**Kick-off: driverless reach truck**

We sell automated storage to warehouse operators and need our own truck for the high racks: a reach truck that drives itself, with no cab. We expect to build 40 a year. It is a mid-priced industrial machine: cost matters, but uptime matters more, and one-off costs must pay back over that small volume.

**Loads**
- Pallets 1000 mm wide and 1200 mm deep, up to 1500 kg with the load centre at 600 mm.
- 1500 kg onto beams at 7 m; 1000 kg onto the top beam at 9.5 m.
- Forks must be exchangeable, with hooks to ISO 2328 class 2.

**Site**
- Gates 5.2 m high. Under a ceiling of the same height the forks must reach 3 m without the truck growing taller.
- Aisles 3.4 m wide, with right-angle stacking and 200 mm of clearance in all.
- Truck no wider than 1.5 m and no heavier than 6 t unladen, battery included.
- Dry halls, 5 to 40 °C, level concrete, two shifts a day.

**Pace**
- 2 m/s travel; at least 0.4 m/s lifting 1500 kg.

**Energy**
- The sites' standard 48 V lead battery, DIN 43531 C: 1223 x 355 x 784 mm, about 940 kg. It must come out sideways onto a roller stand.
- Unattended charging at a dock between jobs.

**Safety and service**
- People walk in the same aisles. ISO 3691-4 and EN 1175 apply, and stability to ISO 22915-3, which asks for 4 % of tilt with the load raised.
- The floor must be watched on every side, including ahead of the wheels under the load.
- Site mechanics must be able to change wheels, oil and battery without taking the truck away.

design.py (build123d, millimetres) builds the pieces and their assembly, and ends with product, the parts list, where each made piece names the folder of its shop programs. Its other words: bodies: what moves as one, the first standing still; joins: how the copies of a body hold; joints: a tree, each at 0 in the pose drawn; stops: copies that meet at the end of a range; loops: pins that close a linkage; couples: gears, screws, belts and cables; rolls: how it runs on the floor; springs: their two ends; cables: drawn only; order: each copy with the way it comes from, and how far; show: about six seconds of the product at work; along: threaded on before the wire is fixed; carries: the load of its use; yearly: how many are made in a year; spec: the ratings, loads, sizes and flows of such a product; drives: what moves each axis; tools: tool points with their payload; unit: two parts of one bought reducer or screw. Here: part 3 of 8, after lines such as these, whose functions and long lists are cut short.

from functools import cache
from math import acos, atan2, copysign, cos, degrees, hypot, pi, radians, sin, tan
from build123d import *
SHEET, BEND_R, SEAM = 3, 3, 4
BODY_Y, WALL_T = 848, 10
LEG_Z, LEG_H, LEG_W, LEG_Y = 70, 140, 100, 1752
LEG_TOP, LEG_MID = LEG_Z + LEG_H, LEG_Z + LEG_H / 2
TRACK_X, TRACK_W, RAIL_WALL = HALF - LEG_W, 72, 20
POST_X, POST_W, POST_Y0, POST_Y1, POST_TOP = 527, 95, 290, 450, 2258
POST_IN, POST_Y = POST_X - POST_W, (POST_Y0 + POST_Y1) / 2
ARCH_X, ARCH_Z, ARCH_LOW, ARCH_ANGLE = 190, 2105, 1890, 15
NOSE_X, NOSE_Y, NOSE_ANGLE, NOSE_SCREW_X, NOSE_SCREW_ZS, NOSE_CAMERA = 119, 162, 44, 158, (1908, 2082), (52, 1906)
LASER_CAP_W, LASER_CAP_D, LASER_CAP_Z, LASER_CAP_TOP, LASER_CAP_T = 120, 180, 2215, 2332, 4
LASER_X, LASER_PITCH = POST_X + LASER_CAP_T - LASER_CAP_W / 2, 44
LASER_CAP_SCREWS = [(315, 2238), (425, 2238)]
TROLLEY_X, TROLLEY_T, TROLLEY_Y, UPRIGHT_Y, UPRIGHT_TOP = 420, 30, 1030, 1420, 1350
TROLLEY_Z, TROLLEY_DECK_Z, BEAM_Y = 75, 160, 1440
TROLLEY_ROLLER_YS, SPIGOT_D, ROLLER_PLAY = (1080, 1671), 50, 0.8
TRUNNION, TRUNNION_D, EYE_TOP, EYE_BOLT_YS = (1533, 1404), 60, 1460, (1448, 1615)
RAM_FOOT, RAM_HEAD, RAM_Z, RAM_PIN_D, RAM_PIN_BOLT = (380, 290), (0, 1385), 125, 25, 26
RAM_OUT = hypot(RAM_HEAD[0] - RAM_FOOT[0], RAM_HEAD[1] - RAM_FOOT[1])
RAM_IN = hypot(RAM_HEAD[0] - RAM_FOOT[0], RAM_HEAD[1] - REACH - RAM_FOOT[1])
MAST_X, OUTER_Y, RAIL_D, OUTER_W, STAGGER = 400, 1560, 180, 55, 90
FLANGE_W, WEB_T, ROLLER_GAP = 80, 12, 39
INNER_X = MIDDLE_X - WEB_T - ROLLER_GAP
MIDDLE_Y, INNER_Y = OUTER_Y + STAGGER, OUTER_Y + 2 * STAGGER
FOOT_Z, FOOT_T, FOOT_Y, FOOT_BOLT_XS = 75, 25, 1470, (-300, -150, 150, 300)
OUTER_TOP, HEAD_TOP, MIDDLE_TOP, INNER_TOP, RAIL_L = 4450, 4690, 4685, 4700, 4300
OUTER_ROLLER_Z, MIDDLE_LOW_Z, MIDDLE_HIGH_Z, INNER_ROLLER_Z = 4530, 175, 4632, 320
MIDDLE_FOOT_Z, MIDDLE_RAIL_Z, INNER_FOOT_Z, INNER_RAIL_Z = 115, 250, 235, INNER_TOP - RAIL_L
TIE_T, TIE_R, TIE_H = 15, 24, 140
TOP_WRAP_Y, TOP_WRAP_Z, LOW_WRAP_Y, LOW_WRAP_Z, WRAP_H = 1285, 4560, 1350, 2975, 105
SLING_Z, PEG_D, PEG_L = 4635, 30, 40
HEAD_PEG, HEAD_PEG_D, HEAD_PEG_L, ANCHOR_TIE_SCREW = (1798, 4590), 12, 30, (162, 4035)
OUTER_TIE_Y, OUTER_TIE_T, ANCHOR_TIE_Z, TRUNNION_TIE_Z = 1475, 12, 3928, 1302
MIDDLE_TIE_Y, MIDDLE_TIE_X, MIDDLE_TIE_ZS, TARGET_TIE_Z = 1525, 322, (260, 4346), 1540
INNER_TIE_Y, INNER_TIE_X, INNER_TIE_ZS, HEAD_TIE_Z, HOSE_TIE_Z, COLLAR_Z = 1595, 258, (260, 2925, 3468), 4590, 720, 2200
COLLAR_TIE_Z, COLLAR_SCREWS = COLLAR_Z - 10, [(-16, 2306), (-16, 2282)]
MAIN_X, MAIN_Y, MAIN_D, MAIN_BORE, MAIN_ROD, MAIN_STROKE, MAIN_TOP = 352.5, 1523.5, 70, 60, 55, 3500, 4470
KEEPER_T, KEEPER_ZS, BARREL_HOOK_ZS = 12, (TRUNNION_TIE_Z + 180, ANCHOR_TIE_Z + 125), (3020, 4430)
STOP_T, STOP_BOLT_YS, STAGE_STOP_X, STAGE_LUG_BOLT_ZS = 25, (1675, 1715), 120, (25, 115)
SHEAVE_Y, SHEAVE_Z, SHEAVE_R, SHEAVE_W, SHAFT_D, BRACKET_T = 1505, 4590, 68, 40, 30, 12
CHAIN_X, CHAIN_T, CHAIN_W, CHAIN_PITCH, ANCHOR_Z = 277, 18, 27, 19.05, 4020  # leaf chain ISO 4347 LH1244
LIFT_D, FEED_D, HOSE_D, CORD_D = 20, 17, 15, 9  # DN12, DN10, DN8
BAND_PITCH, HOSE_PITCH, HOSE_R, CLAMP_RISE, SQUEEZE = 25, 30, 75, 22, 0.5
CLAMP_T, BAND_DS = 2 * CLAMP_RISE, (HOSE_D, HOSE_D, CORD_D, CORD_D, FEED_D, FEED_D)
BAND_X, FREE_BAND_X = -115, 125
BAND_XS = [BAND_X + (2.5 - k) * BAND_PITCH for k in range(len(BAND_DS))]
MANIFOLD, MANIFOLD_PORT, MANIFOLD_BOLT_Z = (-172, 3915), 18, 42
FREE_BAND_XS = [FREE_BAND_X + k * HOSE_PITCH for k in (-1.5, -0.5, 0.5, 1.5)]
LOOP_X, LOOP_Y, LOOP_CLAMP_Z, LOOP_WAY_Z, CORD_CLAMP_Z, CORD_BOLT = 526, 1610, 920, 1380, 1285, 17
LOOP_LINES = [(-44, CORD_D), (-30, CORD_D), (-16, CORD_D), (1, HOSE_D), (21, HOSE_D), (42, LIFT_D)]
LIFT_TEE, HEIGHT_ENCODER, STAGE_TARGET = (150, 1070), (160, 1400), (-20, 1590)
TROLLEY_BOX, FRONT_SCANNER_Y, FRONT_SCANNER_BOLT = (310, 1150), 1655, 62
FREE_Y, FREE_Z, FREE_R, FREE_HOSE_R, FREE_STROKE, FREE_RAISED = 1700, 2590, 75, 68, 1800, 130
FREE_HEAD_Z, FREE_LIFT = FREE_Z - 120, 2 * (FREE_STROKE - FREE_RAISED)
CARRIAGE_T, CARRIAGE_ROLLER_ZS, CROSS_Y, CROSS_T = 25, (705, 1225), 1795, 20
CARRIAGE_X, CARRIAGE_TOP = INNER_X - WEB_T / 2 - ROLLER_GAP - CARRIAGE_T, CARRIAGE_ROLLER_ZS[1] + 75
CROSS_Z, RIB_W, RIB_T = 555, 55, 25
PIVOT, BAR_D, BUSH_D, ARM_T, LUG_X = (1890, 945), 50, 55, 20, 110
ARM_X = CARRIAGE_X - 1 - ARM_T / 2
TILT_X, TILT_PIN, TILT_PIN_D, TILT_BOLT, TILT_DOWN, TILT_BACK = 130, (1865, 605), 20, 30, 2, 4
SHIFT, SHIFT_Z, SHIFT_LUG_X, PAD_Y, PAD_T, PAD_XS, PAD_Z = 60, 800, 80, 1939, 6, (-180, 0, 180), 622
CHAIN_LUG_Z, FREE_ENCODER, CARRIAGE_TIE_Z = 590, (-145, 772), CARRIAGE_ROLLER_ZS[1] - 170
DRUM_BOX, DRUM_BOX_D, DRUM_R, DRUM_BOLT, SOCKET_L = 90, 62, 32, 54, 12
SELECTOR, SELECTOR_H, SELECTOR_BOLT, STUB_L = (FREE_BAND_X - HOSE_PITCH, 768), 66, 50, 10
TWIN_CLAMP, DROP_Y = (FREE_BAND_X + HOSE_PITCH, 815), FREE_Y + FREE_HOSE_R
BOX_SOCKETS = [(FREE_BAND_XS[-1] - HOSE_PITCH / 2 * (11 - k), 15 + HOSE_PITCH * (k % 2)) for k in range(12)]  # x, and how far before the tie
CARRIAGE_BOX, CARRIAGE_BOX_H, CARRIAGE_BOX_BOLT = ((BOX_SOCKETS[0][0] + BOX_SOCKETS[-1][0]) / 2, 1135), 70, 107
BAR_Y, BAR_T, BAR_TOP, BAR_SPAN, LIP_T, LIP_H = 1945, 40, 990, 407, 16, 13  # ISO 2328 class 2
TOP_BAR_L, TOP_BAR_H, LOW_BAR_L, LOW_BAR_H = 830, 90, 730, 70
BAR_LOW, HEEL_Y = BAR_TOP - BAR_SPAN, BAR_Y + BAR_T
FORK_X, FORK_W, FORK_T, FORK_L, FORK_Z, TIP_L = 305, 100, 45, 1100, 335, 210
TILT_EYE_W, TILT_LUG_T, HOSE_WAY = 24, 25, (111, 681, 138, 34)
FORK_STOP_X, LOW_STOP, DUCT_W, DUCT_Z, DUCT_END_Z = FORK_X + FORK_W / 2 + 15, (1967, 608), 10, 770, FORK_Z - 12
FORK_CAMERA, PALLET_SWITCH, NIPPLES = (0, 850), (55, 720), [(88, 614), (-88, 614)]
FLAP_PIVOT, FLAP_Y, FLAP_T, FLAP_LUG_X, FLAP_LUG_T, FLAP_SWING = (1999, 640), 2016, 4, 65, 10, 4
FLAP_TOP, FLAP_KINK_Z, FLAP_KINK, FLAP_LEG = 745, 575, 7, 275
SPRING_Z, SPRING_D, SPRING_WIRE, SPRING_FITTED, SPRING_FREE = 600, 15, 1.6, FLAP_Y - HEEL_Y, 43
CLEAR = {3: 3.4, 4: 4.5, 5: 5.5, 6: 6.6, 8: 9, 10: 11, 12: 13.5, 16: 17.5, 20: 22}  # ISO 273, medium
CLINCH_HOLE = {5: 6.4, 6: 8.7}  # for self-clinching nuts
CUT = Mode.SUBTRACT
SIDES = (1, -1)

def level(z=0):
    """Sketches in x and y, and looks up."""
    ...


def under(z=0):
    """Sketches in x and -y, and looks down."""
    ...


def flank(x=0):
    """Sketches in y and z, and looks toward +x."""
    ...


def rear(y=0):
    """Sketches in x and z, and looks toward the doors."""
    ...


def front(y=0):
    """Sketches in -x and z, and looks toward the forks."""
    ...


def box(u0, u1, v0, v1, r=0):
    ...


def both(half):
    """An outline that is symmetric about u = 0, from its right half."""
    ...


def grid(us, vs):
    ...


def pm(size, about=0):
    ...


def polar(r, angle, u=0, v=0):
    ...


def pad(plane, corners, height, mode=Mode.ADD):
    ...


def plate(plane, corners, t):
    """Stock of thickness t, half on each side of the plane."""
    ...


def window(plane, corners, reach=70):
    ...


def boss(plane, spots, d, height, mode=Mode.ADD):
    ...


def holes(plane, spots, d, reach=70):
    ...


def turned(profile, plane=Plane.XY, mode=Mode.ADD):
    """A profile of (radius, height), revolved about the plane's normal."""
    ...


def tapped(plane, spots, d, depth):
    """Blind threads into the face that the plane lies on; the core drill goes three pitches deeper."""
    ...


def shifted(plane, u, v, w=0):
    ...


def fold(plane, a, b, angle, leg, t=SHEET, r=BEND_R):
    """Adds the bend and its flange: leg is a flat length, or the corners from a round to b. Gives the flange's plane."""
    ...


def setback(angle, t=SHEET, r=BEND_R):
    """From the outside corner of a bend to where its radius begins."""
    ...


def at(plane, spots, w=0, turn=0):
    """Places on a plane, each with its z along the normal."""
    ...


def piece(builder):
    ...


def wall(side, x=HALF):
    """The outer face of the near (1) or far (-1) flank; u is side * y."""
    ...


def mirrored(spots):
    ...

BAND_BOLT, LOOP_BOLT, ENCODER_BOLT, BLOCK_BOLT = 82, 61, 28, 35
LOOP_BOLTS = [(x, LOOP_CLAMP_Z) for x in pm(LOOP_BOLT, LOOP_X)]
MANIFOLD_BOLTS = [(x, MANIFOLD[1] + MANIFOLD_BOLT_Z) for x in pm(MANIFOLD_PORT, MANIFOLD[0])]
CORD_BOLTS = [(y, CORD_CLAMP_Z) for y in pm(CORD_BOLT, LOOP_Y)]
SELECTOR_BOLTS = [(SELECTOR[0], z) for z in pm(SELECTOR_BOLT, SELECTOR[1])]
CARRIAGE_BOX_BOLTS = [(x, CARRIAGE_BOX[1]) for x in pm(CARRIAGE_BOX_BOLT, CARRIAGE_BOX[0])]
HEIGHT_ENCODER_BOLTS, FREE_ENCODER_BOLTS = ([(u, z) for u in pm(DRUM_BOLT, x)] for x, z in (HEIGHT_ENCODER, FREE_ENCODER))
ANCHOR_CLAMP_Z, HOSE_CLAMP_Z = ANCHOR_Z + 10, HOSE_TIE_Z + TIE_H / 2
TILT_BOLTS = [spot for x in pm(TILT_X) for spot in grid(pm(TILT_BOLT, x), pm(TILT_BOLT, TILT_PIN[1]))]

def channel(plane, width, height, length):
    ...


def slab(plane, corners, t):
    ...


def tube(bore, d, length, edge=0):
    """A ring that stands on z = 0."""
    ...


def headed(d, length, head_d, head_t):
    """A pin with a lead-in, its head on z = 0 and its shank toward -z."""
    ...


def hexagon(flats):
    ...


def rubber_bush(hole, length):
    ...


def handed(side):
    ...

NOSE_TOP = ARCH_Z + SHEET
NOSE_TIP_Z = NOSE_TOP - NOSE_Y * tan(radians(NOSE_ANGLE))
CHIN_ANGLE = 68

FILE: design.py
def nose_cheek(side):
    y, chin = POST_Y0 - setback(90), (NOSE_TIP_Z - ARCH_LOW) * tan(radians(NOSE_ANGLE + CHIN_ANGLE - 90))
    with BuildPart() as part:
        pad(flank(NOSE_X), [(chin, ARCH_LOW, 3), (y, ARCH_LOW), (y, NOSE_TOP), (NOSE_Y, NOSE_TOP, 6), (0, NOSE_TIP_Z, 6)], SHEET)
        fold(flank(NOSE_X), (y, ARCH_LOW), (y, NOSE_TOP), 90, 47)
        holes(rear(POST_Y0), [(NOSE_SCREW_X, z) for z in NOSE_SCREW_ZS], CLEAR[6], 5)
        holes(flank(NOSE_X), [(y, NOSE_CAMERA[1]) for y in pm(12, NOSE_CAMERA[0])], CLEAR[4], 5)
        handed(side)
    return piece(part)


def make_near_nose_cheek():
    return nose_cheek(1)


def make_far_nose_cheek():
    return nose_cheek(-1)


def make_nose_camera():
    with BuildPart() as camera:
        plate(flank(), [(-32, 14, 4), (-22, -18, 4), (26, -18, 4), (26, 14, 4)], 2 * NOSE_X)
        for x in (-45, -15, 15, 45):
            boss(Plane(origin=(x, -27, -2), z_dir=(0, 16, 5)), [(0, 0)], 18, 2, CUT)  # lenses
        for s in SIDES:
            boss(wall(s, NOSE_X - 10), [(y, 0) for y in pm(12)], 4, 10, CUT)
    return piece(camera)


def make_laser_sleeve():
    w, d, t = LASER_CAP_W / 2, LASER_CAP_D / 2, LASER_CAP_T
    with BuildPart() as sleeve:
        pad(level(), box(-w, w, -d, d, 6), LASER_CAP_TOP - LASER_CAP_Z)
        window(level(), box(t - w, w - t, t - d, d - t, 2), 200)
        holes(flank(w), [(y - POST_Y, z - LASER_CAP_Z) for y, z in LASER_CAP_SCREWS], CLEAR[6], 6)
    return piece(sleeve)


def make_laser_lid():
    with BuildPart() as lid:
        pad(level(), box(-LASER_CAP_W / 2, LASER_CAP_W / 2, -LASER_CAP_D / 2, LASER_CAP_D / 2, 6), SHEET)
        holes(level(), [(0, 0)], 104)
        holes(level(), grid(pm(LASER_PITCH), pm(LASER_PITCH)), CLEAR[5])
    return piece(lid)


def make_laser_body():
    with BuildPart() as body:
        pad(level(-66), box(-53, 53, -53, 53, 5), 66)
        turned([(0, 0), (46, 0), (46, 4), (15, 4), (15, 54), (50, 54), (50, 63, 3), (0, 63)])
        boss(level(-10), grid(pm(LASER_PITCH), pm(LASER_PITCH)), 5, 10, CUT)
    return piece(body)


def make_laser_window():
    return tube(84, 92, 50)


# ---------------------------------------------------------------- trolley
def make_trolley_side():
    foot_top, toe_y = LEG_TOP - 10, 1735
    with BuildPart() as side:
        plate(flank(), [(TROLLEY_Y, TROLLEY_Z, 15), (toe_y, TROLLEY_Z, 15), (toe_y, foot_top), (1645, UPRIGHT_TOP), (UPRIGHT_Y, UPRIGHT_TOP), (UPRIGHT_Y, foot_top, 60), (TROLLEY_Y, foot_top, 15)], TROLLEY_T)
        holes(flank(), [(y, LEG_MID) for y in TROLLEY_ROLLER_YS], SPIGOT_D)
        window(flank(), box(LOOP_Y - 60, LOOP_Y + 16, 955, 1072, 12))  # hose way
        holes(flank(), CORD_BOLTS, 6)
        tapped(level(UPRIGHT_TOP), [(0, y) for y in EYE_BOLT_YS], 16, 34)
    return piece(side)


def make_trolley_deck():
    with BuildPart() as deck:
        pad(level(), box(-TROLLEY_X, TROLLEY_X, TROLLEY_Y + 40, BEAM_Y), 20)
        holes(level(), [RAM_HEAD], RAM_PIN_D)
        holes(level(), [(RAM_HEAD[0], RAM_HEAD[1] - RAM_PIN_BOLT)], 8)
    return piece(deck)


def make_trolley_beam():
    with BuildPart() as beam:
        pad(front(), box(-TROLLEY_X, TROLLEY_X, LEG_Z, TROLLEY_DECK_Z + 20), FOOT_Y - BEAM_Y)
        holes(rear(), [(x, FOOT_Z + FOOT_T / 2) for x in FOOT_BOLT_XS], CLEAR[12])
    return piece(beam)


def make_trolley_lug():
    with BuildPart() as lug:
        pad(level(), both([(70, BEAM_Y), (35, RAM_HEAD[1] - 38, 25)]), 15)
        holes(level(), [RAM_HEAD], RAM_PIN_D)
    return piece(lug)


BACK_Y, BACK_T, BACK_TOP, BACK_BAND_Z, BACK_WAY, BACK_HOLE = UPRIGHT_Y + 5, 12, 1280, 1085, (370, 1240), 30


def make_trolley_back():
    with BuildPart() as back:
        pad(front(), box(-TROLLEY_X, TROLLEY_X, 477, BACK_TOP), BACK_T)
        window(rear(), box(-260, 260, 580, 900, 40))
        holes(rear(), mirrored([BACK_WAY]), BACK_HOLE)
        holes(rear(), [(x, z) for x, middle in (LIFT_TEE, TROLLEY_BOX) for z in pm(BLOCK_BOLT, middle)], 6)
    return piece(back)


def make_back_band():  # lies on the head of the trolley's back
    with BuildPart() as band:
        pad(rear(), box(-TROLLEY_X, TROLLEY_X, BACK_BAND_Z, BACK_TOP), SHEET)
        holes(rear(), mirrored([BACK_WAY]), BACK_HOLE)
    return piece(band)


def make_back_bush():
    return rubber_bush(BACK_HOLE, SHEET + BACK_T)


def make_loop_bracket():
    with BuildPart() as bracket:
        pad(rear(), [(TROLLEY_X + TROLLEY_T, LOOP_CLAMP_Z - 20), (LOOP_X + 70, LOOP_CLAMP_Z - 20, 5), (LOOP_X + 70, 1075, 5), (TROLLEY_X + TROLLEY_T, 1075)], WALL_T)
        holes(rear(), LOOP_BOLTS, 6)
    return piece(bracket)


def make_trunnion_eye():
    with BuildPart() as eye:
        plate(flank(), [(UPRIGHT_Y + 3, UPRIGHT_TOP), (1642, UPRIGHT_TOP), (1642, EYE_TOP, 8), (UPRIGHT_Y + 3, EYE_TOP, 8)], TROLLEY_T)
        holes(flank(), [TRUNNION], TRUNNION_D)
        holes(level(EYE_TOP), [(0, y) for y in EYE_BOLT_YS], CLEAR[16], 120)
    return piece(eye)


JOURNAL_D, RACE_FLOOR, COLLAR_D = 45, 7, 70
TROLLEY_ROLLER, MAST_ROLLER = (4, 48), (5, 31)  # stand-off and width; their maker grinds them to suit the rails
SIDE_ROLLER_RISE = 2.75
ROLLER_SHIM_T = 1  # from none to 2 in steps of 0.1, as the welded stages measure


def roller_stub(spigot, stand_off, width, thread):
    """A spigot for the plate, a collar, and the journal that the bearing is pressed on."""
    r, seat, end = JOURNAL_D / 2 + 0.015, SPIGOT_D / 2 - 0.2, stand_off + width - RACE_FLOOR
    with BuildPart() as stub:
        turned([(0, -spigot), (seat - 1, -spigot), (seat, 1 - spigot), (seat, 0), (COLLAR_D / 2, 0), (COLLAR_D / 2, stand_off), (r, stand_off), (r, end - 1), (r - 1, end), (0, end)])
        if thread:
            tapped(under(-spigot), [(0, 0)], thread, 27)
    return piece(stub)


def roller_race(stand_off, width):
    """The fixed part of a combined bearing, with the side roller that an eccentric sets against the web."""
    top, floor = stand_off + width, stand_off + width - RACE_FLOOR + 0.5
    with BuildPart() as race:
        turned([(0, floor), (JOURNAL_D / 2, floor), (JOURNAL_D / 2, stand_off), (35, stand_off), (35, stand_off + 3), (30, stand_off + 3), (30, top - 3), (35, top - 3), (35, top), (18, top), (18, top + SIDE_ROLLER_RISE, 2), (0, top + SIDE_ROLLER_RISE)])
    return piece(race)


def roller_ring(d, stand_off, width):
    top = stand_off + width
    with BuildPart() as part:
        turned([(35.5, stand_off), (d / 2, stand_off, 1.5), (d / 2, top, 1.5), (35.5, top), (35.5, top - 3.05), (30.03, top - 3.05), (30.03, stand_off + 3.05), (35.5, stand_off + 3.05)])
    return piece(part)


def make_trolley_roller_stub():
    return roller_stub(TROLLEY_T - 5, *TROLLEY_ROLLER, 0)


def make_trolley_roller_race():
    return roller_race(*TROLLEY_ROLLER)


def make_trolley_roller():
    return roller_ring(LEG_H - 2 * RAIL_WALL - ROLLER_PLAY, *TROLLEY_ROLLER)


def make_mast_roller_stub():
    stand_off, width = MAST_ROLLER
    return roller_stub(WEB_T - 1, stand_off - ROLLER_SHIM_T, width, 16)


def make_roller_shim():  # DIN 988, between a mast roller and its stub's collar: it sets the side play to the rail's web
    return tube(JOURNAL_D + 0.2, 56, ROLLER_SHIM_T)


def make_mast_roller_race():
    return roller_race(*MAST_ROLLER)


def make_mast_roller():
    return roller_ring(RAIL_D - 2 * RAIL_WALL - ROLLER_PLAY, *MAST_ROLLER)


# ---------------------------------------------------------------- cylinders
def barrel(plane, d, bore, rod, cap, room, length):
    turned([(0, 0), (d / 2, 0), (d / 2, length - 1), (d / 2 - 1, length), (rod / 2 + 0.03, length), (rod / 2 + 0.03, cap + room), (bore / 2, cap + room), (bore / 2, cap), (0, cap)], plane)


def ram(plane, bore, rod, start, piston, end):
    turned([(0, start), (bore / 2 - 0.03, start), (bore / 2 - 0.03, start + piston), (rod / 2, start + piston), (rod / 2, end), (0, end)], plane)


EYE_H, REACH_PORTS, PORT_OFFSET, PORT_TOP = 68, (90, 125), -40, 14


def make_reach_barrel():
    """Of the two ports on its block, one leads to the cap and the other along a transfer tube to the gland"""
    start, cap, room, duct = 24, 20, RAM_OUT - RAM_IN + 35, 7
    ends = (start + cap - 2, start + cap + room + 2)
    with BuildPart() as part:
        barrel(flank(start), 60, 50, 30, cap, room, RAM_IN - 70)
        boss(level(-EYE_H / 2), [(0, 0)], 56, EYE_H)
        plate(level(), box(ends[0] - 10, REACH_PORTS[1] + 15, PORT_OFFSET - 12, -26, 3), 2 * PORT_TOP)
        boss(flank(REACH_PORTS[1]), [(PORT_OFFSET, 0)], 12, ends[1] - REACH_PORTS[1])
        plate(level(), box(ends[1] - 10, ends[1] + 10, PORT_OFFSET - 10, -26, 3), 20)
        for port_x, end in zip(REACH_PORTS, ends):
            boss(level(-4), [(port_x, PORT_OFFSET)], duct + 1, PORT_TOP + 4, CUT)
            boss(flank(min(port_x, end)), [(PORT_OFFSET, 0)], duct, abs(end - port_x), CUT)
            boss(front(PORT_OFFSET - 4), [(-end, 0)], duct + 1, 26, CUT)
        holes(level(), [(0, 0)], RAM_PIN_D + 0.05)
    return piece(part)


def make_reach_rod():
    with BuildPart() as part:
        ram(flank(), 50, 30, 44 + RAM_OUT - RAM_IN, 35, RAM_OUT - 20)
        boss(level(-EYE_H / 2), [(RAM_OUT, 0)], 56, EYE_H)
        holes(level(), [(RAM_OUT, 0)], RAM_PIN_D + 0.05)
    return piece(part)

def make_reach_pin():
    with BuildPart() as pin:
        headed(RAM_PIN_D - 0.05, TROLLEY_DECK_Z + 20 - TROLLEY_Z, 2 * RAM_PIN_BOLT + 18, 6)
        holes(level(), [(0, -RAM_PIN_BOLT)], CLEAR[8], 10)
    return piece(pin)


MAST_Z, MAIN_PORT_Z = FOOT_Z + FOOT_T, 140


def make_main_barrel():
    with BuildPart() as part:
        barrel(level(), MAIN_D, MAIN_BORE, MAIN_ROD, 30, MAIN_STROKE + 60, MAIN_TOP - MAST_Z)
        turned([(0, 0), (15, 0), (15, -21), (14, -22), (0, -22)])
    return piece(part)


def make_main_rod():
    with BuildPart() as part:
        ram(level(), MAIN_BORE, MAIN_ROD, 30, 60, MIDDLE_TOP - MAST_Z)
        tapped(level(MIDDLE_TOP - MAST_Z), [(0, 0)], 16, 30)
    return piece(part)


def make_barrel_keeper():  # shuts the barrel in between tie and rail
    y = OUTER_TIE_Y + OUTER_TIE_T
    with BuildPart() as keeper:
        plate(level(), [(MAIN_X - 60, y), (MAIN_X - 18, y), (MAIN_X - 18, y + 30), (MAIN_X - 48, y + 30, 5)], KEEPER_T)
        holes(level(), [(MAIN_X, MAIN_Y)], MAIN_D + 1)
    return piece(keeper)


def make_barrel_hook():  # holds the barrel to the rail where no tie is, so that it clamps the rod against buckling
    x, y = MAIN_X - MAIN_D / 2 - 13, MAIN_Y - MAIN_D / 2 - 14
    with BuildPart() as hook:
        plate(level(), [(MAST_X, OUTER_Y), (MAST_X, y, 30), (x, y, 30), (x, MAIN_Y), (MAIN_X, MAIN_Y), (MAIN_X + 24, OUTER_Y)], KEEPER_T)
        holes(level(), [(MAIN_X, MAIN_Y)], MAIN_D + 1)
    return piece(hook)


FREE_FOOT_Z, FREE_PORT_ANGLE, FREE_PORT_H, FREE_PORT_R, FREE_PORTS = INNER_FOOT_Z + FOOT_T, 205, 22, 40, (28, 68)
FREE_PORT = Plane(origin=(*polar(FREE_PORT_R, FREE_PORT_ANGLE), FREE_PORT_H), x_dir=(0, 0, 1), z_dir=(*polar(1, FREE_PORT_ANGLE), 0))


def make_free_barrel():
    with BuildPart() as part:
        barrel(level(), 90, 75, 60, 45, FREE_STROKE + 60, FREE_HEAD_Z - FREE_RAISED - 10 - FREE_FOOT_Z)
        tapped(under(), [(0, 0)], 16, 28)
        turned([(0, 10), (20, 10), (20, 0), (11, 0), (11, -16), (7, -16), (7, -27), (0, -27)], FREE_PORT, CUT)
        boss(level(FREE_PORT_H), [polar(FREE_PORT_R - 21, FREE_PORT_ANGLE)], 12, 25, CUT)  # the oil comes up through the cap, under the piston
    return piece(part)


def make_port_valve():
    with BuildPart() as valve:
        turned([(7, -14), (11, -14), (11, 0), (18, 0), (18, 88, 2), (0, 88), (0, 76), (7, 76)])
        holes(flank(18), [(0, z) for z in FREE_PORTS], 9, 18)
    return piece(valve)


def make_free_rod():
    with BuildPart() as part:
        ram(level(), 75, 60, 45 + FREE_RAISED, 60, FREE_HEAD_Z - FREE_FOOT_Z)
        tapped(level(FREE_HEAD_Z - FREE_FOOT_Z), [(0, 0)], 16, 30)
    return piece(part)


TILT_L = 100


def make_tilt_barrel():
    with BuildPart() as part:
        barrel(level(-TILT_L), 52, 40, 25, 12, 25 + 38, TILT_L)
        pad(level(-14), box(-TILT_BOLT - 10, TILT_BOLT + 10, -TILT_BOLT - 10, TILT_BOLT + 10, 8), 14)
        holes(level(), [(0, 0)], 25.06, 16)
        holes(level(), grid(pm(TILT_BOLT), pm(TILT_BOLT)), CLEAR[10], 16)
    return piece(part)


def make_tilt_rod():
    eye = TILT_PIN[0] - CROSS_Y
    with BuildPart() as part:
        ram(level(-TILT_L), 40, 25, 12 + 13, 25, TILT_L + eye - 12)
        boss(flank(-TILT_EYE_W / 2), [(0, eye)], 40, TILT_EYE_W)
        holes(flank(), [(0, eye)], TILT_PIN_D + 0.05)
        boss(rear(), [(0, eye)], 8, 21, CUT)
    return piece(part)


SHIFT_FOOT_X = ARM_T / 2 - ARM_X


def make_shift_barrel():
    with BuildPart() as part:
        barrel(level(), 50, 40, 25, 32, 2 * SHIFT + 22, 196)
        tapped(under(), [(0, 0)], 12, 22)
    return piece(part)


def make_shift_rod():
    with BuildPart() as part:
        ram(level(), 40, 25, 32 + SHIFT, 22, SHIFT_LUG_X - SHIFT_FOOT_X)
        tapped(level(SHIFT_LUG_X - SHIFT_FOOT_X), [(0, 0)], 12, 22)
    return piece(part)


# ---------------------------------------------------------------- mast stages
def make_outer_rail():
    with BuildPart() as rail:
        channel(level(), RAIL_D, OUTER_W, OUTER_TOP - MAST_Z)
    return piece(rail)


def open_seat(y, z, top):
    """A slot from above, in which a roller's spigot lies."""
    r = SPIGOT_D / 2
    holes(flank(), [(y, z)], 2 * r)
    window(flank(), box(y - r, y + r, z, top + 1))


def make_outer_head():
    with BuildPart() as head:
        plate(flank(), [(OUTER_Y, OUTER_TOP), (INNER_Y, OUTER_TOP), (INNER_Y + 60, OUTER_TOP + 55), (INNER_Y + 60, HEAD_TOP), (OUTER_Y, HEAD_TOP)], RAIL_WALL)
        open_seat(INNER_Y, OUTER_ROLLER_Z, HEAD_TOP)
    return piece(head)


def make_mast_foot():
    with BuildPart() as foot:
        pad(level(), both([(MAST_X, FOOT_Y, 10), (MAST_X, INNER_Y, 5), (MAST_X - 90, INNER_Y, 10), (MAST_X - 130, OUTER_Y + 30, 30), (100, OUTER_Y + 30, 20), (80, FRONT_SCANNER_Y + 50, 20)]), FOOT_T)
        holes(level(), [(x, FRONT_SCANNER_Y) for x in pm(FRONT_SCANNER_BOLT)], 6)
        holes(level(), [(x, MAIN_Y) for x in pm(MAIN_X)], 30.4)
        tapped(rear(FOOT_Y), [(x, FOOT_T / 2) for x in FOOT_BOLT_XS], 12, 29)
        for s in SIDES:
            boss(wall(s, MAIN_X), [(s * MAIN_Y, FOOT_T / 2)], 10, MAST_X - MAIN_X, CUT)
    return piece(foot)


def u_tie(y, half, height, leg, t=TIE_T, r=TIE_R):
    """A tie bent to a U, its back at y; leg: where its legs end in y, or their corners in y and z."""
    flat, start = half - r - t, y + r + t
    corners = [(height - c[1], c[0] - start, *c[2:]) for c in leg] if isinstance(leg, list) else leg - start
    pad(rear(y + t), box(0, flat, 0, height), t)
    fold(rear(y + t), (flat, 0), (flat, height), -90, corners, t, r)
    mirror(about=Plane.YZ)


def make_top_wrap():
    low, high = OUTER_TOP - 10 - TOP_WRAP_Z, HEAD_TOP - TOP_WRAP_Z
    with BuildPart() as tie:
        u_tie(TOP_WRAP_Y, MAST_X + TIE_T, WRAP_H, [(1470, low, 15), (1745, low, 15), (1815, 25, 15), (1815, high, 15), (1460, high)])
        holes(flank(), [(INNER_Y, OUTER_ROLLER_Z - TOP_WRAP_Z)], CLEAR[16], 2 * MAST_X)
        holes(flank(), [(INNER_Y, SLING_Z - TOP_WRAP_Z)], 36, 2 * MAST_X)
    return piece(tie)


def make_sling_peg():
    with BuildPart() as peg:
        boss(level(), [(0, 0)], PEG_D, PEG_L)
    return piece(peg)


def make_head_peg():
    with BuildPart() as peg:
        boss(level(), [(0, 0)], HEAD_PEG_D, HEAD_PEG_L)
    return piece(peg)


def make_low_wrap():
    with BuildPart() as tie:
        u_tie(LOW_WRAP_Y, MAST_X + TIE_T, WRAP_H, [(1580, -115, 15), (1683, -115, 15), (1683, WRAP_H + 8, 8), (1490, WRAP_H + 8)])
    return piece(tie)


def tie_holes(y, z, drilled):
    """drilled: the places (x, z) in the product for each diameter, on a tie that begins at z."""
    for d, spots in drilled.items():
        holes(rear(y), [(u, v - z) for u, v in spots], d, 20)


def outer_tie(height, z=0, drilled=None):
    with BuildPart() as tie:
        u_tie(OUTER_TIE_Y, MAST_X, height, OUTER_Y, OUTER_TIE_T, 20)
        tie_holes(OUTER_TIE_Y, z, drilled or {})
    return piece(tie)


def make_base_tie():
    return outer_tie(380)


def make_anchor_tie():
    return outer_tie(150, ANCHOR_TIE_Z, {6: grid(pm(BAND_BOLT, BAND_X), [ANCHOR_CLAMP_Z]), 8: MANIFOLD_BOLTS, 16: [ANCHOR_TIE_SCREW]})


def make_trunnion_tie():
    return outer_tie(205, TRUNNION_TIE_Z, {5: HEIGHT_ENCODER_BOLTS})


def chain_lug(reach, outline):
    with BuildPart() as lug:
        pad(level(), both(outline), 20)
        holes(level(), [(0, -reach)], CLEAR[16])
    return piece(lug)


def make_anchor_lug():
    reach = OUTER_TIE_Y - SHEAVE_Y + SHEAVE_R
    return chain_lug(reach, [(65, 0), (65, -6), (30, -22, 10), (30, -reach - 30, 14)])


def make_trunnion_plate():
    with BuildPart() as part:
        plate(flank(), box(TRUNNION[0] - 55, OUTER_Y + 120, TRUNNION[1] - 85, TRUNNION[1] + 85, 20), TIE_T)
        holes(flank(), [TRUNNION], TRUNNION_D + 0.2)
    return piece(part)


def make_trunnion():
    r, length = TRUNNION_D / 2 - 0.05, TROLLEY_X + TROLLEY_T + 3 - MAST_X
    with BuildPart() as pin:
        turned([(0, 0), (r - 1, 0), (r, 1), (r, length - 2), (r - 2, length), (0, length)])
    return piece(pin)


def make_mast_rail():
    """A rolled I section, as on every lift mast: no seam lies in its roller tracks."""
    w, web = FLANGE_W / 2, WEB_T / 2
    return slab(level(), both([(w, 0), (w, RAIL_WALL), (web, RAIL_WALL, 3), (web, RAIL_D - RAIL_WALL, 3), (w, RAIL_D - RAIL_WALL), (w, RAIL_D)]), RAIL_L)


def foot_plate(y, low, high, roller_z):  # carries a stage's lower roller; butt-welded to the rail's web and ground flush
    with BuildPart() as part:
        plate(flank(), [(y - 50, low), (y + RAIL_D - RAIL_WALL, low, 10), (y + RAIL_D - RAIL_WALL, high), (y - 50, high, 20)], WEB_T)
        holes(flank(), [(y, roller_z)], SPIGOT_D)
    return piece(part)


def make_middle_foot_plate():
    return foot_plate(MIDDLE_Y, MIDDLE_FOOT_Z, MIDDLE_RAIL_Z, MIDDLE_LOW_Z)


def make_inner_foot_plate():
    return foot_plate(INNER_Y, INNER_FOOT_Z, INNER_RAIL_Z, INNER_ROLLER_Z)


def make_middle_head_plate():  # carries the crown and the upper roller; butt-welded to the rail's web and ground flush
    low, y = MIDDLE_RAIL_Z + RAIL_L, MIDDLE_Y + RAIL_D
    with BuildPart() as part:
        plate(flank(), [(MIDDLE_Y, low), (y + 55, low, 20), (y + 55, MIDDLE_TOP, 10), (MIDDLE_Y - 60, MIDDLE_TOP), (MIDDLE_Y - 60, low + 70, 20)], WEB_T)
        open_seat(y, MIDDLE_HIGH_Z, MIDDLE_TOP)
    return piece(part)


def stage_tie(y, half, height, end, z=0, drilled=None):
    with BuildPart() as tie:
        u_tie(y, half, height, end)
        tie_holes(y, z, drilled or {})
    return piece(tie)


def make_middle_tie():
    return stage_tie(MIDDLE_TIE_Y, MIDDLE_TIE_X, TIE_H, MIDDLE_Y)


def make_target_tie():
    return stage_tie(MIDDLE_TIE_Y, MIDDLE_TIE_X, TIE_H, MIDDLE_Y, TARGET_TIE_Z, {8: grid(pm(60, STAGE_TARGET[0]), [STAGE_TARGET[1]])})


def make_inner_tie():
    return stage_tie(INNER_TIE_Y, INNER_TIE_X, TIE_H, INNER_Y)


def make_collar_tie():
    return stage_tie(INNER_TIE_Y, INNER_TIE_X, 200, INNER_Y, COLLAR_TIE_Z, {6: COLLAR_SCREWS})


STAGE_LUG_BOLTS = [(STAGE_STOP_X, HOSE_TIE_Z + z) for z in STAGE_LUG_BOLT_ZS]
STOP_Z, STOP_H = CARRIAGE_TOP + FREE_LIFT, 60  # the sides meet the stops while the rollers are still under them
STOP_BOLTS = [(y, STOP_Z + STOP_H / 2) for y in STOP_BOLT_YS]


def make_hose_tie():
    clamps = [(x, HOSE_CLAMP_Z) for middle in (BAND_X, FREE_BAND_X) for x in pm(BAND_BOLT, middle)]
    return stage_tie(INNER_TIE_Y, INNER_TIE_X, TIE_H, INNER_Y, HOSE_TIE_Z, {6: clamps, 16: STAGE_LUG_BOLTS})


def make_head_tie():
    with BuildPart() as tie:
        u_tie(INNER_TIE_Y, INNER_TIE_X, INNER_TOP - HEAD_TIE_Z, INNER_Y)
        holes(flank(), [(y, z - HEAD_TIE_Z) for y, z in STOP_BOLTS], 16, 2 * INNER_TIE_X)
    return piece(tie)


def make_carriage_stop():  # bolted over the carriage once that is in its rails, as ISO 3691-1 asks
    with BuildPart() as stop:
        plate(flank(), box(STOP_BOLT_YS[0] - 30, INNER_Y + STAGGER, STOP_Z, STOP_Z + STOP_H), STOP_T)
        holes(flank(), STOP_BOLTS, CLEAR[16])
    return piece(stop)


def make_stage_stop():  # on the middle stage's upper tie: keeps the inner stage from running out
    return slab(level(), box(-20, 20, MIDDLE_TIE_Y + TIE_T, INNER_TIE_Y - 8), 100)


def make_stage_lug():  # bolted to the inner stage once that is nested
    with BuildPart() as lug:
        pad(rear(), box(-30, 30, 0, TIE_H), STOP_T)
        holes(rear(), [(0, z) for z in STAGE_LUG_BOLT_ZS], CLEAR[16])
    return piece(lug)


def make_stage_target():
    with BuildPart() as target:
        pad(level(), both([(78, -22, 6), (78, 22, 6), (25, 22), (0, 58, 6)]), 6)
        holes(level(), [(x, 0) for x in pm(60)], CLEAR[8])
    return piece(target)


SUNK_HEAD = 33.6  # ISO 10642 M16


def make_mast_crown():
    arm_y = MIDDLE_Y + RAIL_WALL - 2
    with BuildPart() as crown:
        pad(level(), both([(MAST_X - 12, 1425, 30), (MAST_X - 12, OUTER_Y - 4, 8), (MAST_X - 25, OUTER_Y - 4), (MAST_X - 25, arm_y), (MIDDLE_TIE_X - TIE_T, arm_y), (MIDDLE_TIE_X - TIE_T, OUTER_Y - 15, 20)][::-1]), 20)
        for x in pm(MAIN_X):
            turned([(0, 0), (CLEAR[16] / 2, 0), (CLEAR[16] / 2, 20 - (SUNK_HEAD - CLEAR[16]) / 2), (SUNK_HEAD / 2, 20), (0, 20)], shifted(level(), x, MAIN_Y), CUT)
    return piece(crown)


def make_sheave_bracket():
    low = MIDDLE_TIE_ZS[1] + TIE_H
    with BuildPart() as bracket:
        plate(flank(), [(MIDDLE_TIE_Y - 13, low), (MIDDLE_TIE_Y + 20, low), (MIDDLE_TIE_Y + 20, MIDDLE_TOP), (SHEAVE_Y - 55, MIDDLE_TOP), (SHEAVE_Y - 55, SHEAVE_Z - 40, 20)], BRACKET_T)
        holes(flank(), [(SHEAVE_Y, SHEAVE_Z)], SHAFT_D + 0.5)
    return piece(bracket)


SHAFT_HALF = CHAIN_X + SHEAVE_W / 2 + BRACKET_T


def make_sheave_shaft():
    with BuildPart() as shaft:
        boss(flank(-SHAFT_HALF), [(0, 0)], SHAFT_D, 2 * SHAFT_HALF)
        for s in SIDES:
            tapped(wall(s, SHAFT_HALF), [(0, 0)], 10, 20)
    return piece(shaft)


def make_end_washer():
    return tube(CLEAR[10], 42, 4)


def make_roller_washer():
    return tube(CLEAR[16], 70, 8)


def make_sheave_hub():
    half = SHEAVE_W / 2 - 0.4
    with BuildPart() as hub:
        turned([(SHAFT_D / 2 + 0.02, -half), (22, -half), (22, -8), (28, -8), (28, 8), (22, 8), (22, half), (SHAFT_D / 2 + 0.02, half)])
    return piece(hub)


def sheave(pitch_r):
    tread, rim, half, groove = pitch_r - CHAIN_T / 2, pitch_r + 3, SHEAVE_W / 2 - 1.5, CHAIN_W / 2 + 2
    side = [(28.03, 8.05), (22.5, 8.05), (22.5, half), (rim, half), (rim, groove), (tread, groove)]
    with BuildPart() as part:
        turned(side + [(r, -z) for r, z in reversed(side)])
    return piece(part)


def make_main_sheave():
    return sheave(SHEAVE_R)


def make_free_sheave():
    return sheave(FREE_R)


def hose_pulley(pitch_r, lines, half, hub=0):
    """Its rims stand as high as the lines, so that a slack one stays in its groove."""
    rim = pitch_r + max(d for _, d in lines) / 2
    grooves = [c for z, d in sorted(lines) for floor, w in [(pitch_r - d / 2 - 0.5, d / 2 + 1.5)] for c in ((rim, z - w), (floor, z - w), (floor, z + w), (rim, z + w))]
    start = [(SHAFT_D / 2 + 0.15, -half - hub), (28, -half - hub), (28, -half)] if hub else [(SHAFT_D / 2 + 0.15, -half)]
    with BuildPart() as pulley:
        turned([*start, (rim, -half), *grooves, (rim, half), (SHAFT_D / 2 + 0.15, half)])
    return piece(pulley)


BAND_LINES, FREE_BAND_LINES = ([(x - middle, d) for x, d in zip(xs, BAND_DS)] for middle, xs in ((BAND_X, BAND_XS), (FREE_BAND_X, FREE_BAND_XS)))
BAND_HALF, FREE_BAND_HALF = len(BAND_XS) * BAND_PITCH / 2 + 5, len(FREE_BAND_XS) * HOSE_PITCH / 2 + 5


def make_main_hose_pulley():
    return hose_pulley(HOSE_R, BAND_LINES, BAND_HALF)


FREE_CHEEK_X = SHEAVE_W / 2 + BRACKET_T
FREE_PIN_X = FREE_BAND_X + FREE_BAND_HALF + 0.5


def make_free_hose_pulley():
    return hose_pulley(FREE_HOSE_R, FREE_BAND_LINES, FREE_BAND_HALF, 2 * FREE_BAND_X - FREE_PIN_X - FREE_CHEEK_X)


def make_inner_foot():
    x, chain_y = INNER_X - WEB_T / 2, SHEAVE_Y + SHEAVE_R
    with BuildPart() as foot:
        pad(level(), both([(CHAIN_X + 18, chain_y - 24, 15), (CHAIN_X + 18, INNER_TIE_Y + 25, 10), (x, INNER_TIE_Y + 45), (x, CROSS_Y + 10)]), FOOT_T)
        holes(level(), [(0, FREE_Y), *[(u, chain_y) for u in pm(CHAIN_X)]], CLEAR[16])
        window(level(), box(STAGE_STOP_X - 30, STAGE_STOP_X + 30, chain_y - 40, INNER_TIE_Y - 4, 5))  # passes the stage stop on its way in
    return piece(foot)


def make_free_collar():  # its horns reach past the barrel's middle; its front is open, for the carriage's lug to pass
    y0 = INNER_TIE_Y + TIE_T
    with BuildPart() as collar:
        pad(level(), both([(58, y0), (58, FREE_Y + 28, 8)]), 20)
        holes(level(), [(0, FREE_Y)], 90.6)
        holes(level(), [(0, FREE_Y - FREE_R)], CLEAR[16])
    return piece(collar)


def make_free_head_base():
    with BuildPart() as base:
        pad(level(), box(-FREE_CHEEK_X - 8, FREE_CHEEK_X + 8, -42, 42, 5), 20)
        holes(level(), [(0, 0)], CLEAR[16])
    return piece(base)


def make_free_head_cheek():
    with BuildPart() as part:
        plate(flank(), both([(40, FREE_HEAD_Z + 20 - FREE_Z), (40, 40, 35)]), BRACKET_T)
        holes(flank(), [(0, 0)], SHAFT_D + 0.5)
    return piece(part)


def make_free_pin():
    length = FREE_PIN_X + FREE_CHEEK_X
    with BuildPart() as pin:
        headed(SHAFT_D - 0.02, length, 44, 5)
        tapped(under(-length), [(0, 0)], 10, 20)
    return piece(pin)


ANCHOR_TOP = 150


def make_chain_anchor():
    with BuildPart() as anchor:
        turned([(0, -62), (7, -62), (8, -61), (8, ANCHOR_TOP - 55), (0, ANCHOR_TOP - 55)])
        plate(flank(), both([(8, ANCHOR_TOP - 62), (13, ANCHOR_TOP - 50), (13, ANCHOR_TOP, 8)]), CHAIN_W + 10)
        boss(flank(-CHAIN_W / 2 - 7), [(0, ANCHOR_TOP - 14)], 9, CHAIN_W + 14)
    return piece(anchor)


def make_chain_end():
    """The length of leaf chain above the anchor, which never runs onto the sheave."""
    links = int((SHEAVE_Z - 30 - ANCHOR_Z - ANCHOR_TOP) / CHAIN_PITCH)
    edge = [c for k in range(links) for c in ((CHAIN_T / 2, k * CHAIN_PITCH), (CHAIN_T / 2, (k + 0.45) * CHAIN_PITCH), (CHAIN_T / 2 - 4, (k + 0.72) * CHAIN_PITCH))]
    with BuildPart() as chain:
        plate(flank(), both(edge), CHAIN_W)
        boss(flank(-CHAIN_W / 2 - 1.5), [(0, (k + 0.25) * CHAIN_PITCH) for k in range(links)], 6, CHAIN_W + 3)
    return piece(chain)


def hose_clamp(bolt, lines):
    """One of two equal halves, which squeeze the lines between them."""
    with BuildPart() as clamp:
        plate(rear(), box(-bolt - 8, bolt + 8, 0, CLAMP_RISE), 15)
        for u, d in lines:
            holes(rear(), [(u, CLAMP_RISE)], d - SQUEEZE)
        holes(level(), [(u, 0) for u in pm(bolt)], CLEAR[6])
    return piece(clamp)


def halves(plane, spot, turn=0):
    place = at(plane, [spot], turn=turn)[0]
    return [place, place * Pos(0, 0, CLAMP_T) * Rot(180, 0, 0)]


def make_band_clamp():
    return hose_clamp(BAND_BOLT, BAND_LINES)


def make_free_band_clamp():
    return hose_clamp(BAND_BOLT, FREE_BAND_LINES)


def make_loop_clamp():
    return hose_clamp(LOOP_BOLT, LOOP_LINES)


def make_cord_clamp():
    rise = LOOP_X + LOOP_LINES[0][0] - TROLLEY_X - TROLLEY_T
    with BuildPart() as clamp:
        plate(rear(), box(-CORD_BOLT - 8, CORD_BOLT + 8, 0, CLAMP_T, 3), 30)
        holes(rear(), [(0, rise)], CORD_D - SQUEEZE)
        holes(level(), [(u, 0) for u in pm(CORD_BOLT)], CLEAR[6])
    return piece(clamp)


def make_hose_manifold():
    """Shares the free lift's oil between two hoses that are thin enough for the pulley."""
    w = MANIFOLD_PORT + 12
    with BuildPart() as block:
        pad(level(), box(-w, w, -20, MANIFOLD_BOLT_Z + 12, 3), 6)
        pad(level(), box(-w, w, -20, 20, 3), 40)
        holes(level(), [(u, MANIFOLD_BOLT_Z) for u in pm(MANIFOLD_PORT)], CLEAR[8], 8)
    return piece(block)


def make_wire_encoder():
    with BuildPart() as encoder:
        pad(level(), box(-35, 35, -15, 15, 4), 5)
        pad(level(), box(-21, 21, -32, 32, 10), 40)
        boss(front(32), [(0, CLAMP_RISE)], 10, 8)
        holes(level(), [(u, 0) for u in pm(ENCODER_BOLT)], CLEAR[5], 6)
    return piece(encoder)


def make_height_encoder():  # its drum takes 4 m of wire in 20 turns
    half = DRUM_BOX / 2
    with BuildPart() as encoder:
        pad(level(), box(-DRUM_BOLT - 8, DRUM_BOLT + 8, -15, 15, 4), 5)
        pad(level(), box(-half, half, -half, half, 6), DRUM_BOX_D)
        boss(front(half), [(-DRUM_R, CLAMP_RISE)], 10, SOCKET_L)  # wire outlet
        boss(rear(-half), [(0, CLAMP_RISE)], 15, SOCKET_L)  # M12 socket
        holes(level(), [(u, 0) for u in pm(DRUM_BOLT)], CLEAR[5], 6)
    return piece(encoder)


def small_block(width, depth):
    with BuildPart() as part:
        pad(level(), box(-12, 12, -BLOCK_BOLT - 9, BLOCK_BOLT + 9, 4), 6)
        pad(level(), box(-width / 2, width / 2, 9 - BLOCK_BOLT, BLOCK_BOLT - 9, 3), depth)
        holes(level(), [(0, v) for v in pm(BLOCK_BOLT)], CLEAR[6], 8)
    return piece(part)


def make_lift_tee():
    return small_block(90, 60)


COIL_L, COIL_D, COIL_Y = 60, 45, CROSS_Y - 80


def make_selector_valve():  # two hoses come in from above, six pipes leave below; 30 between ports leaves room for their nuts
    w, h, stubs, first = HOSE_PITCH + 1, SELECTOR_H / 2, pm(HOSE_PITCH / 2), CROSS_Y - DROP_Y
    with BuildPart() as valve:
        pad(level(), box(-12, 12, -SELECTOR_BOLT - 9, SELECTOR_BOLT + 9, 4), 6)
        pad(level(), box(-w, w, -h, h, 3), 105)
        boss(flank(w), [(0, CROSS_Y - COIL_Y)], COIL_D, COIL_L)
        boss(front(h), grid(stubs, [first]), 22, STUB_L)
        boss(rear(-h), grid(stubs, [first + k * HOSE_PITCH for k in range(3)]), 22, STUB_L)
        holes(level(), [(0, v) for v in pm(SELECTOR_BOLT)], CLEAR[6], 8)
    return piece(valve)


def make_twin_clamp():  # takes the pull of the two cords that come down from the pulley
    with BuildPart() as clamp:
        plate(rear(), box(-HOSE_PITCH + 4, HOSE_PITCH - 4, 0, CLAMP_T, 3), 30)
        holes(rear(), [(u, CROSS_Y - DROP_Y) for u in pm(HOSE_PITCH / 2)], CORD_D - SQUEEZE)
        holes(level(), [(0, 0)], CLEAR[6])
    return piece(clamp)


def make_carriage_box():  # its sockets look down, in two rows and 30 apart
    w, h = CARRIAGE_BOX_BOLT - 9, CARRIAGE_BOX_H / 2
    with BuildPart() as part:
        pad(level(), box(-CARRIAGE_BOX_BOLT - 8, CARRIAGE_BOX_BOLT + 8, -12, 12, 4), 6)
        pad(level(), box(-w, w, -h, h, 5), 60)
        boss(rear(-h), [(CARRIAGE_BOX[0] - x, rise) for x, rise in BOX_SOCKETS], 15, SOCKET_L)
        holes(level(), [(u, 0) for u in pm(CARRIAGE_BOX_BOLT)], CLEAR[6], 8)
    return piece(part)


def make_junction_box():
    return small_block(60, 44)


def make_fork_camera():
    return small_block(130, 42)


def make_pallet_switch():
    return small_block(36, FLAP_Y - WEB_Y - 20 - 3)


# ---------------------------------------------------------------- carriage
def make_carriage_side():
    """It runs down past the tilt cylinders, so that the plate is held along its whole edge."""
    y0, y1 = pm(-44, INNER_Y + STAGGER)
    low, waist, toe = CROSS_Z - RIB_T, CARRIAGE_ROLLER_ZS[0] - 55, CROSS_Y + RIB_W
    leg = [(y0, low, 5), (toe, low, 5), (toe, waist - 25, 15), (y1, waist, 20)]
    with BuildPart() as side:
        plate(flank(), [*leg, (y1, PIVOT[1] - 100, 20), (PIVOT[0] + 45, PIVOT[1] - 40, 25), (PIVOT[0] + 45, PIVOT[1] + 45, 25), (y1, PIVOT[1] + 130, 20), (y1, CARRIAGE_TOP, 20), (y0, CARRIAGE_TOP, 10)], CARRIAGE_T)
        holes(flank(), [(INNER_Y + STAGGER, z) for z in CARRIAGE_ROLLER_ZS], SPIGOT_D)
        holes(flank(), [PIVOT], BUSH_D)
    return piece(side)


def make_carriage_rib():  # under the plate: carries the tilt cylinders' force to the sides
    return slab(under(CROSS_Z), box(-CARRIAGE_X, CARRIAGE_X, -CROSS_Y - RIB_W, -CROSS_Y), RIB_T)


def make_carriage_plate():
    with BuildPart() as part:
        pad(front(), box(-CARRIAGE_X, CARRIAGE_X, CROSS_Z, 850), CROSS_T)
        holes(rear(), [(x, TILT_PIN[1]) for x in pm(TILT_X)], 48)
        holes(rear(), TILT_BOLTS, 10)
        holes(rear(), [*SELECTOR_BOLTS, TWIN_CLAMP], 6)
        holes(rear(), FREE_ENCODER_BOLTS, 5)
        for x in pm(HOSE_WAY[0]):
            window(shifted(rear(), x, HOSE_WAY[1]), hose_way())
    return piece(part)


def hose_way(inset=0):
    w, h = HOSE_WAY[2] / 2 - inset, HOSE_WAY[3] / 2 - inset
    return box(-w, w, -h, h, 10 - inset)


def make_edge_trim():
    with BuildPart() as trim:
        pad(under(), hose_way(), CROSS_T)
        window(level(), hose_way(2))
    return piece(trim)


def make_carriage_tie():
    with BuildPart() as tie:
        pad(front(), box(-CARRIAGE_X, CARRIAGE_X, 0, 120), CROSS_T)
        holes(rear(), [(x, z - CARRIAGE_TIE_Z) for x, z in CARRIAGE_BOX_BOLTS], 6)
    return piece(tie)


def make_carriage_lug():
    return chain_lug(CROSS_Y - FREE_Y - FREE_R, [(30, 0), (30, -37, 14)])


def make_bush():
    return tube(BAR_D + 0.08, BUSH_D + 0.07, CARRIAGE_T, 0.6)


def pin_slot():
    (y, z), half = TILT_PIN, TILT_PIN_D / 2 + 0.2
    window(flank(), box(y - half, y + half, z - 15, z + 15, 9))


def make_tilt_lug():
    """One stands on each side of a rod's eye, so that the pin is in double shear. The shift lug's hook passes over it."""
    (y, z), beam_y = TILT_PIN, PAD_Y - 20
    with BuildPart() as lug:
        plate(flank(), [(y - 30, z - 35, 15), (y + 35, z - 35, 10), (beam_y, PAD_Z - 25), (beam_y, PAD_Z + 2), (y + 30, PAD_Z + 2), (y + 22, z + 35, 5), (y - 30, z + 35, 15)], TILT_LUG_T)
        pin_slot()
    return piece(lug)


def make_tilt_arm():
    (y, z), beam_y = TILT_PIN, PAD_Y - 20
    with BuildPart() as arm:
        plate(flank(), [(y - 30, z - 35, 20), (beam_y, z - 35), (beam_y, z + 70), (PIVOT[0] + 45, PIVOT[1] - 60), (PIVOT[0] + 45, PIVOT[1] + 45, 20), (PIVOT[0] - 45, PIVOT[1] + 45, 20)], ARM_T)
        holes(flank(), [PIVOT], BAR_D + 0.3)
        holes(flank(), [(PIVOT[0], SHIFT_Z)], CLEAR[12])
        pin_slot()
        boss(level(PIVOT[1]), [(0, PIVOT[0])], 10, 50, CUT)
    return piece(arm)


def make_tilt_beam():
    with BuildPart() as beam:
        pad(rear(), box(-CARRIAGE_X - 20, CARRIAGE_X + 20, -25, 25), 20)
        holes(rear(), [(x, 0) for x in PAD_XS], CLEAR[5])
    return piece(beam)


def make_slide_pad():
    with BuildPart() as part:
        pad(front(), box(-CARRIAGE_X, CARRIAGE_X, -20, 20, 3), PAD_T)
        holes(rear(), [(x, 0) for x in PAD_XS], 5)
        for x, z in NIPPLES:  # grease grooves, which stay behind the nipples through the whole shift
            window(shifted(rear(), x, z - PAD_Z), box(-SHIFT - 6, SHIFT + 6, -3.5, 3.5, 3))
    return piece(part)


def round_bar(d, half):
    with BuildPart() as bar:
        boss(flank(-half), [(0, 0)], d, 2 * half)
    return piece(bar)


def make_pivot_bar():
    return round_bar(BAR_D, CARRIAGE_X + CARRIAGE_T)


def make_tilt_pin():
    return round_bar(TILT_PIN_D, CARRIAGE_X - 1)


# ---------------------------------------------------------------- fork frame and forks
def fork_bar(length, height):
    """A bar with the lip of ISO 2328 class 2 along its top front edge."""
    plate(flank(), [(0, -height), (BAR_T, -height), (BAR_T, 0), (BAR_T - LIP_T, 0), (BAR_T - LIP_T, -LIP_H), (0, -LIP_H)], length)


LATCH_Y = 12


def make_top_bar():
    with BuildPart() as bar:
        fork_bar(TOP_BAR_L, TOP_BAR_H)
        for x in [s * u for s in SIDES for u in (FORK_X - 160, FORK_X - 80, FORK_X)]:  # for the forks' latch pins
            turned([(0, 0), (5.25, 0), (5.25, -12), (0, -15)], shifted(level(-LIP_H), x, LATCH_Y), CUT)
        tapped(level(-LIP_H), [(x, LATCH_Y) for x in pm(FORK_STOP_X)], 10, 23)  # screws that keep the forks on the bar
    return piece(bar)

def make_low_bar():
    """Drawn lip upward. Its back is left bare of paint, and runs greased on the slide pad."""
    nipples = [(x, BAR_LOW - z) for x, z in NIPPLES]
    with BuildPart() as bar:
        fork_bar(LOW_BAR_L, LOW_BAR_H)
        tapped(front(BAR_T), nipples, 6, 8)
        holes(front(), nipples, 3.5)
        tapped(front(BAR_T), [(0, BAR_LOW - SPRING_Z)], 6, 14)
        for s in SIDES:
            tapped(wall(s, LOW_BAR_L / 2), [(s * (LOW_STOP[0] - BAR_Y), BAR_LOW - LOW_STOP[1])], 10, 20)
    return piece(bar)


def make_grease_nipple():  # DIN 71412 A
    with BuildPart() as nipple:
        turned([*shank(6, 5.5), (3, 3), (2.45, 4.4), (2.45, 5.8), (3.25, 6.8), (3.25, 7.9), (1.6, 10.5), (0, 10.5)])
        pad(level(), hexagon(7), 3)
    return piece(nipple)


def make_flap_lug():  # its two noses are the flap's stops
    (y, z), low = FLAP_PIVOT, 26
    pushed = y + (FLAP_Y - y - low * sin(radians(FLAP_SWING))) / cos(radians(FLAP_SWING))
    with BuildPart() as lug:
        plate(flank(), [(HEEL_Y, z - low), (pushed, z - low), (FLAP_Y - 6, z - 16), (FLAP_Y - 6, z + 11), (FLAP_Y, z + 17), (FLAP_Y, z + 22), (HEEL_Y, z + 12)], FLAP_LUG_T)
        holes(flank(), [FLAP_PIVOT], 6)
    return piece(lug)


def make_pallet_flap():
    """Hangs between the forks, 20 ahead of their heels. A pallet that is home pushes it back, and its tail leaves the switches"""
    (y, z), half = FLAP_PIVOT, FLAP_LUG_X + FLAP_LUG_T / 2 + 0.5 - FLAP_T
    sheet, ear = front(FLAP_Y), FLAP_Y - FLAP_T - y + 10
    with BuildPart() as flap:
        pad(sheet, [(-half, FLAP_KINK_Z), (half, FLAP_KINK_Z), (half, FLAP_TOP, 6), (-half, FLAP_TOP, 6)], FLAP_T)
        fold(sheet, (-half, FLAP_KINK_Z), (half, FLAP_KINK_Z), FLAP_KINK, [(2 * half, FLAP_LEG, 15), (0, FLAP_LEG, 15)], FLAP_T, FLAP_T)
        for s in SIDES:
            fold(sheet, (s * half, z - s * 12), (s * half, z + s * 12), -90, [(24, ear, 8), (0, ear, 8)], FLAP_T, FLAP_T)
        holes(flank(), [FLAP_PIVOT], 8.2, 2 * half)
        holes(sheet, [(0, SPRING_Z)], CLINCH_HOLE[6], 5)
    return piece(flap)


def make_flap_spring():  # seated on a screw's head and a clinch nut
    return tube(SPRING_D - 2 * SPRING_WIRE, SPRING_D, SPRING_FITTED)


def make_flap_screw():  # shoulder screw ISO 7379, 8 x 10
    with BuildPart() as screw:
        turned([*shank(6, 11), (4, 0), (4, 10), (6.5, 10), (6.5, 15), (6, 15.5), (0, 15.5)])
        pad(level(12.2), hexagon(4), 4, CUT)
    return piece(screw)


WEB_Y = BAR_Y + 10
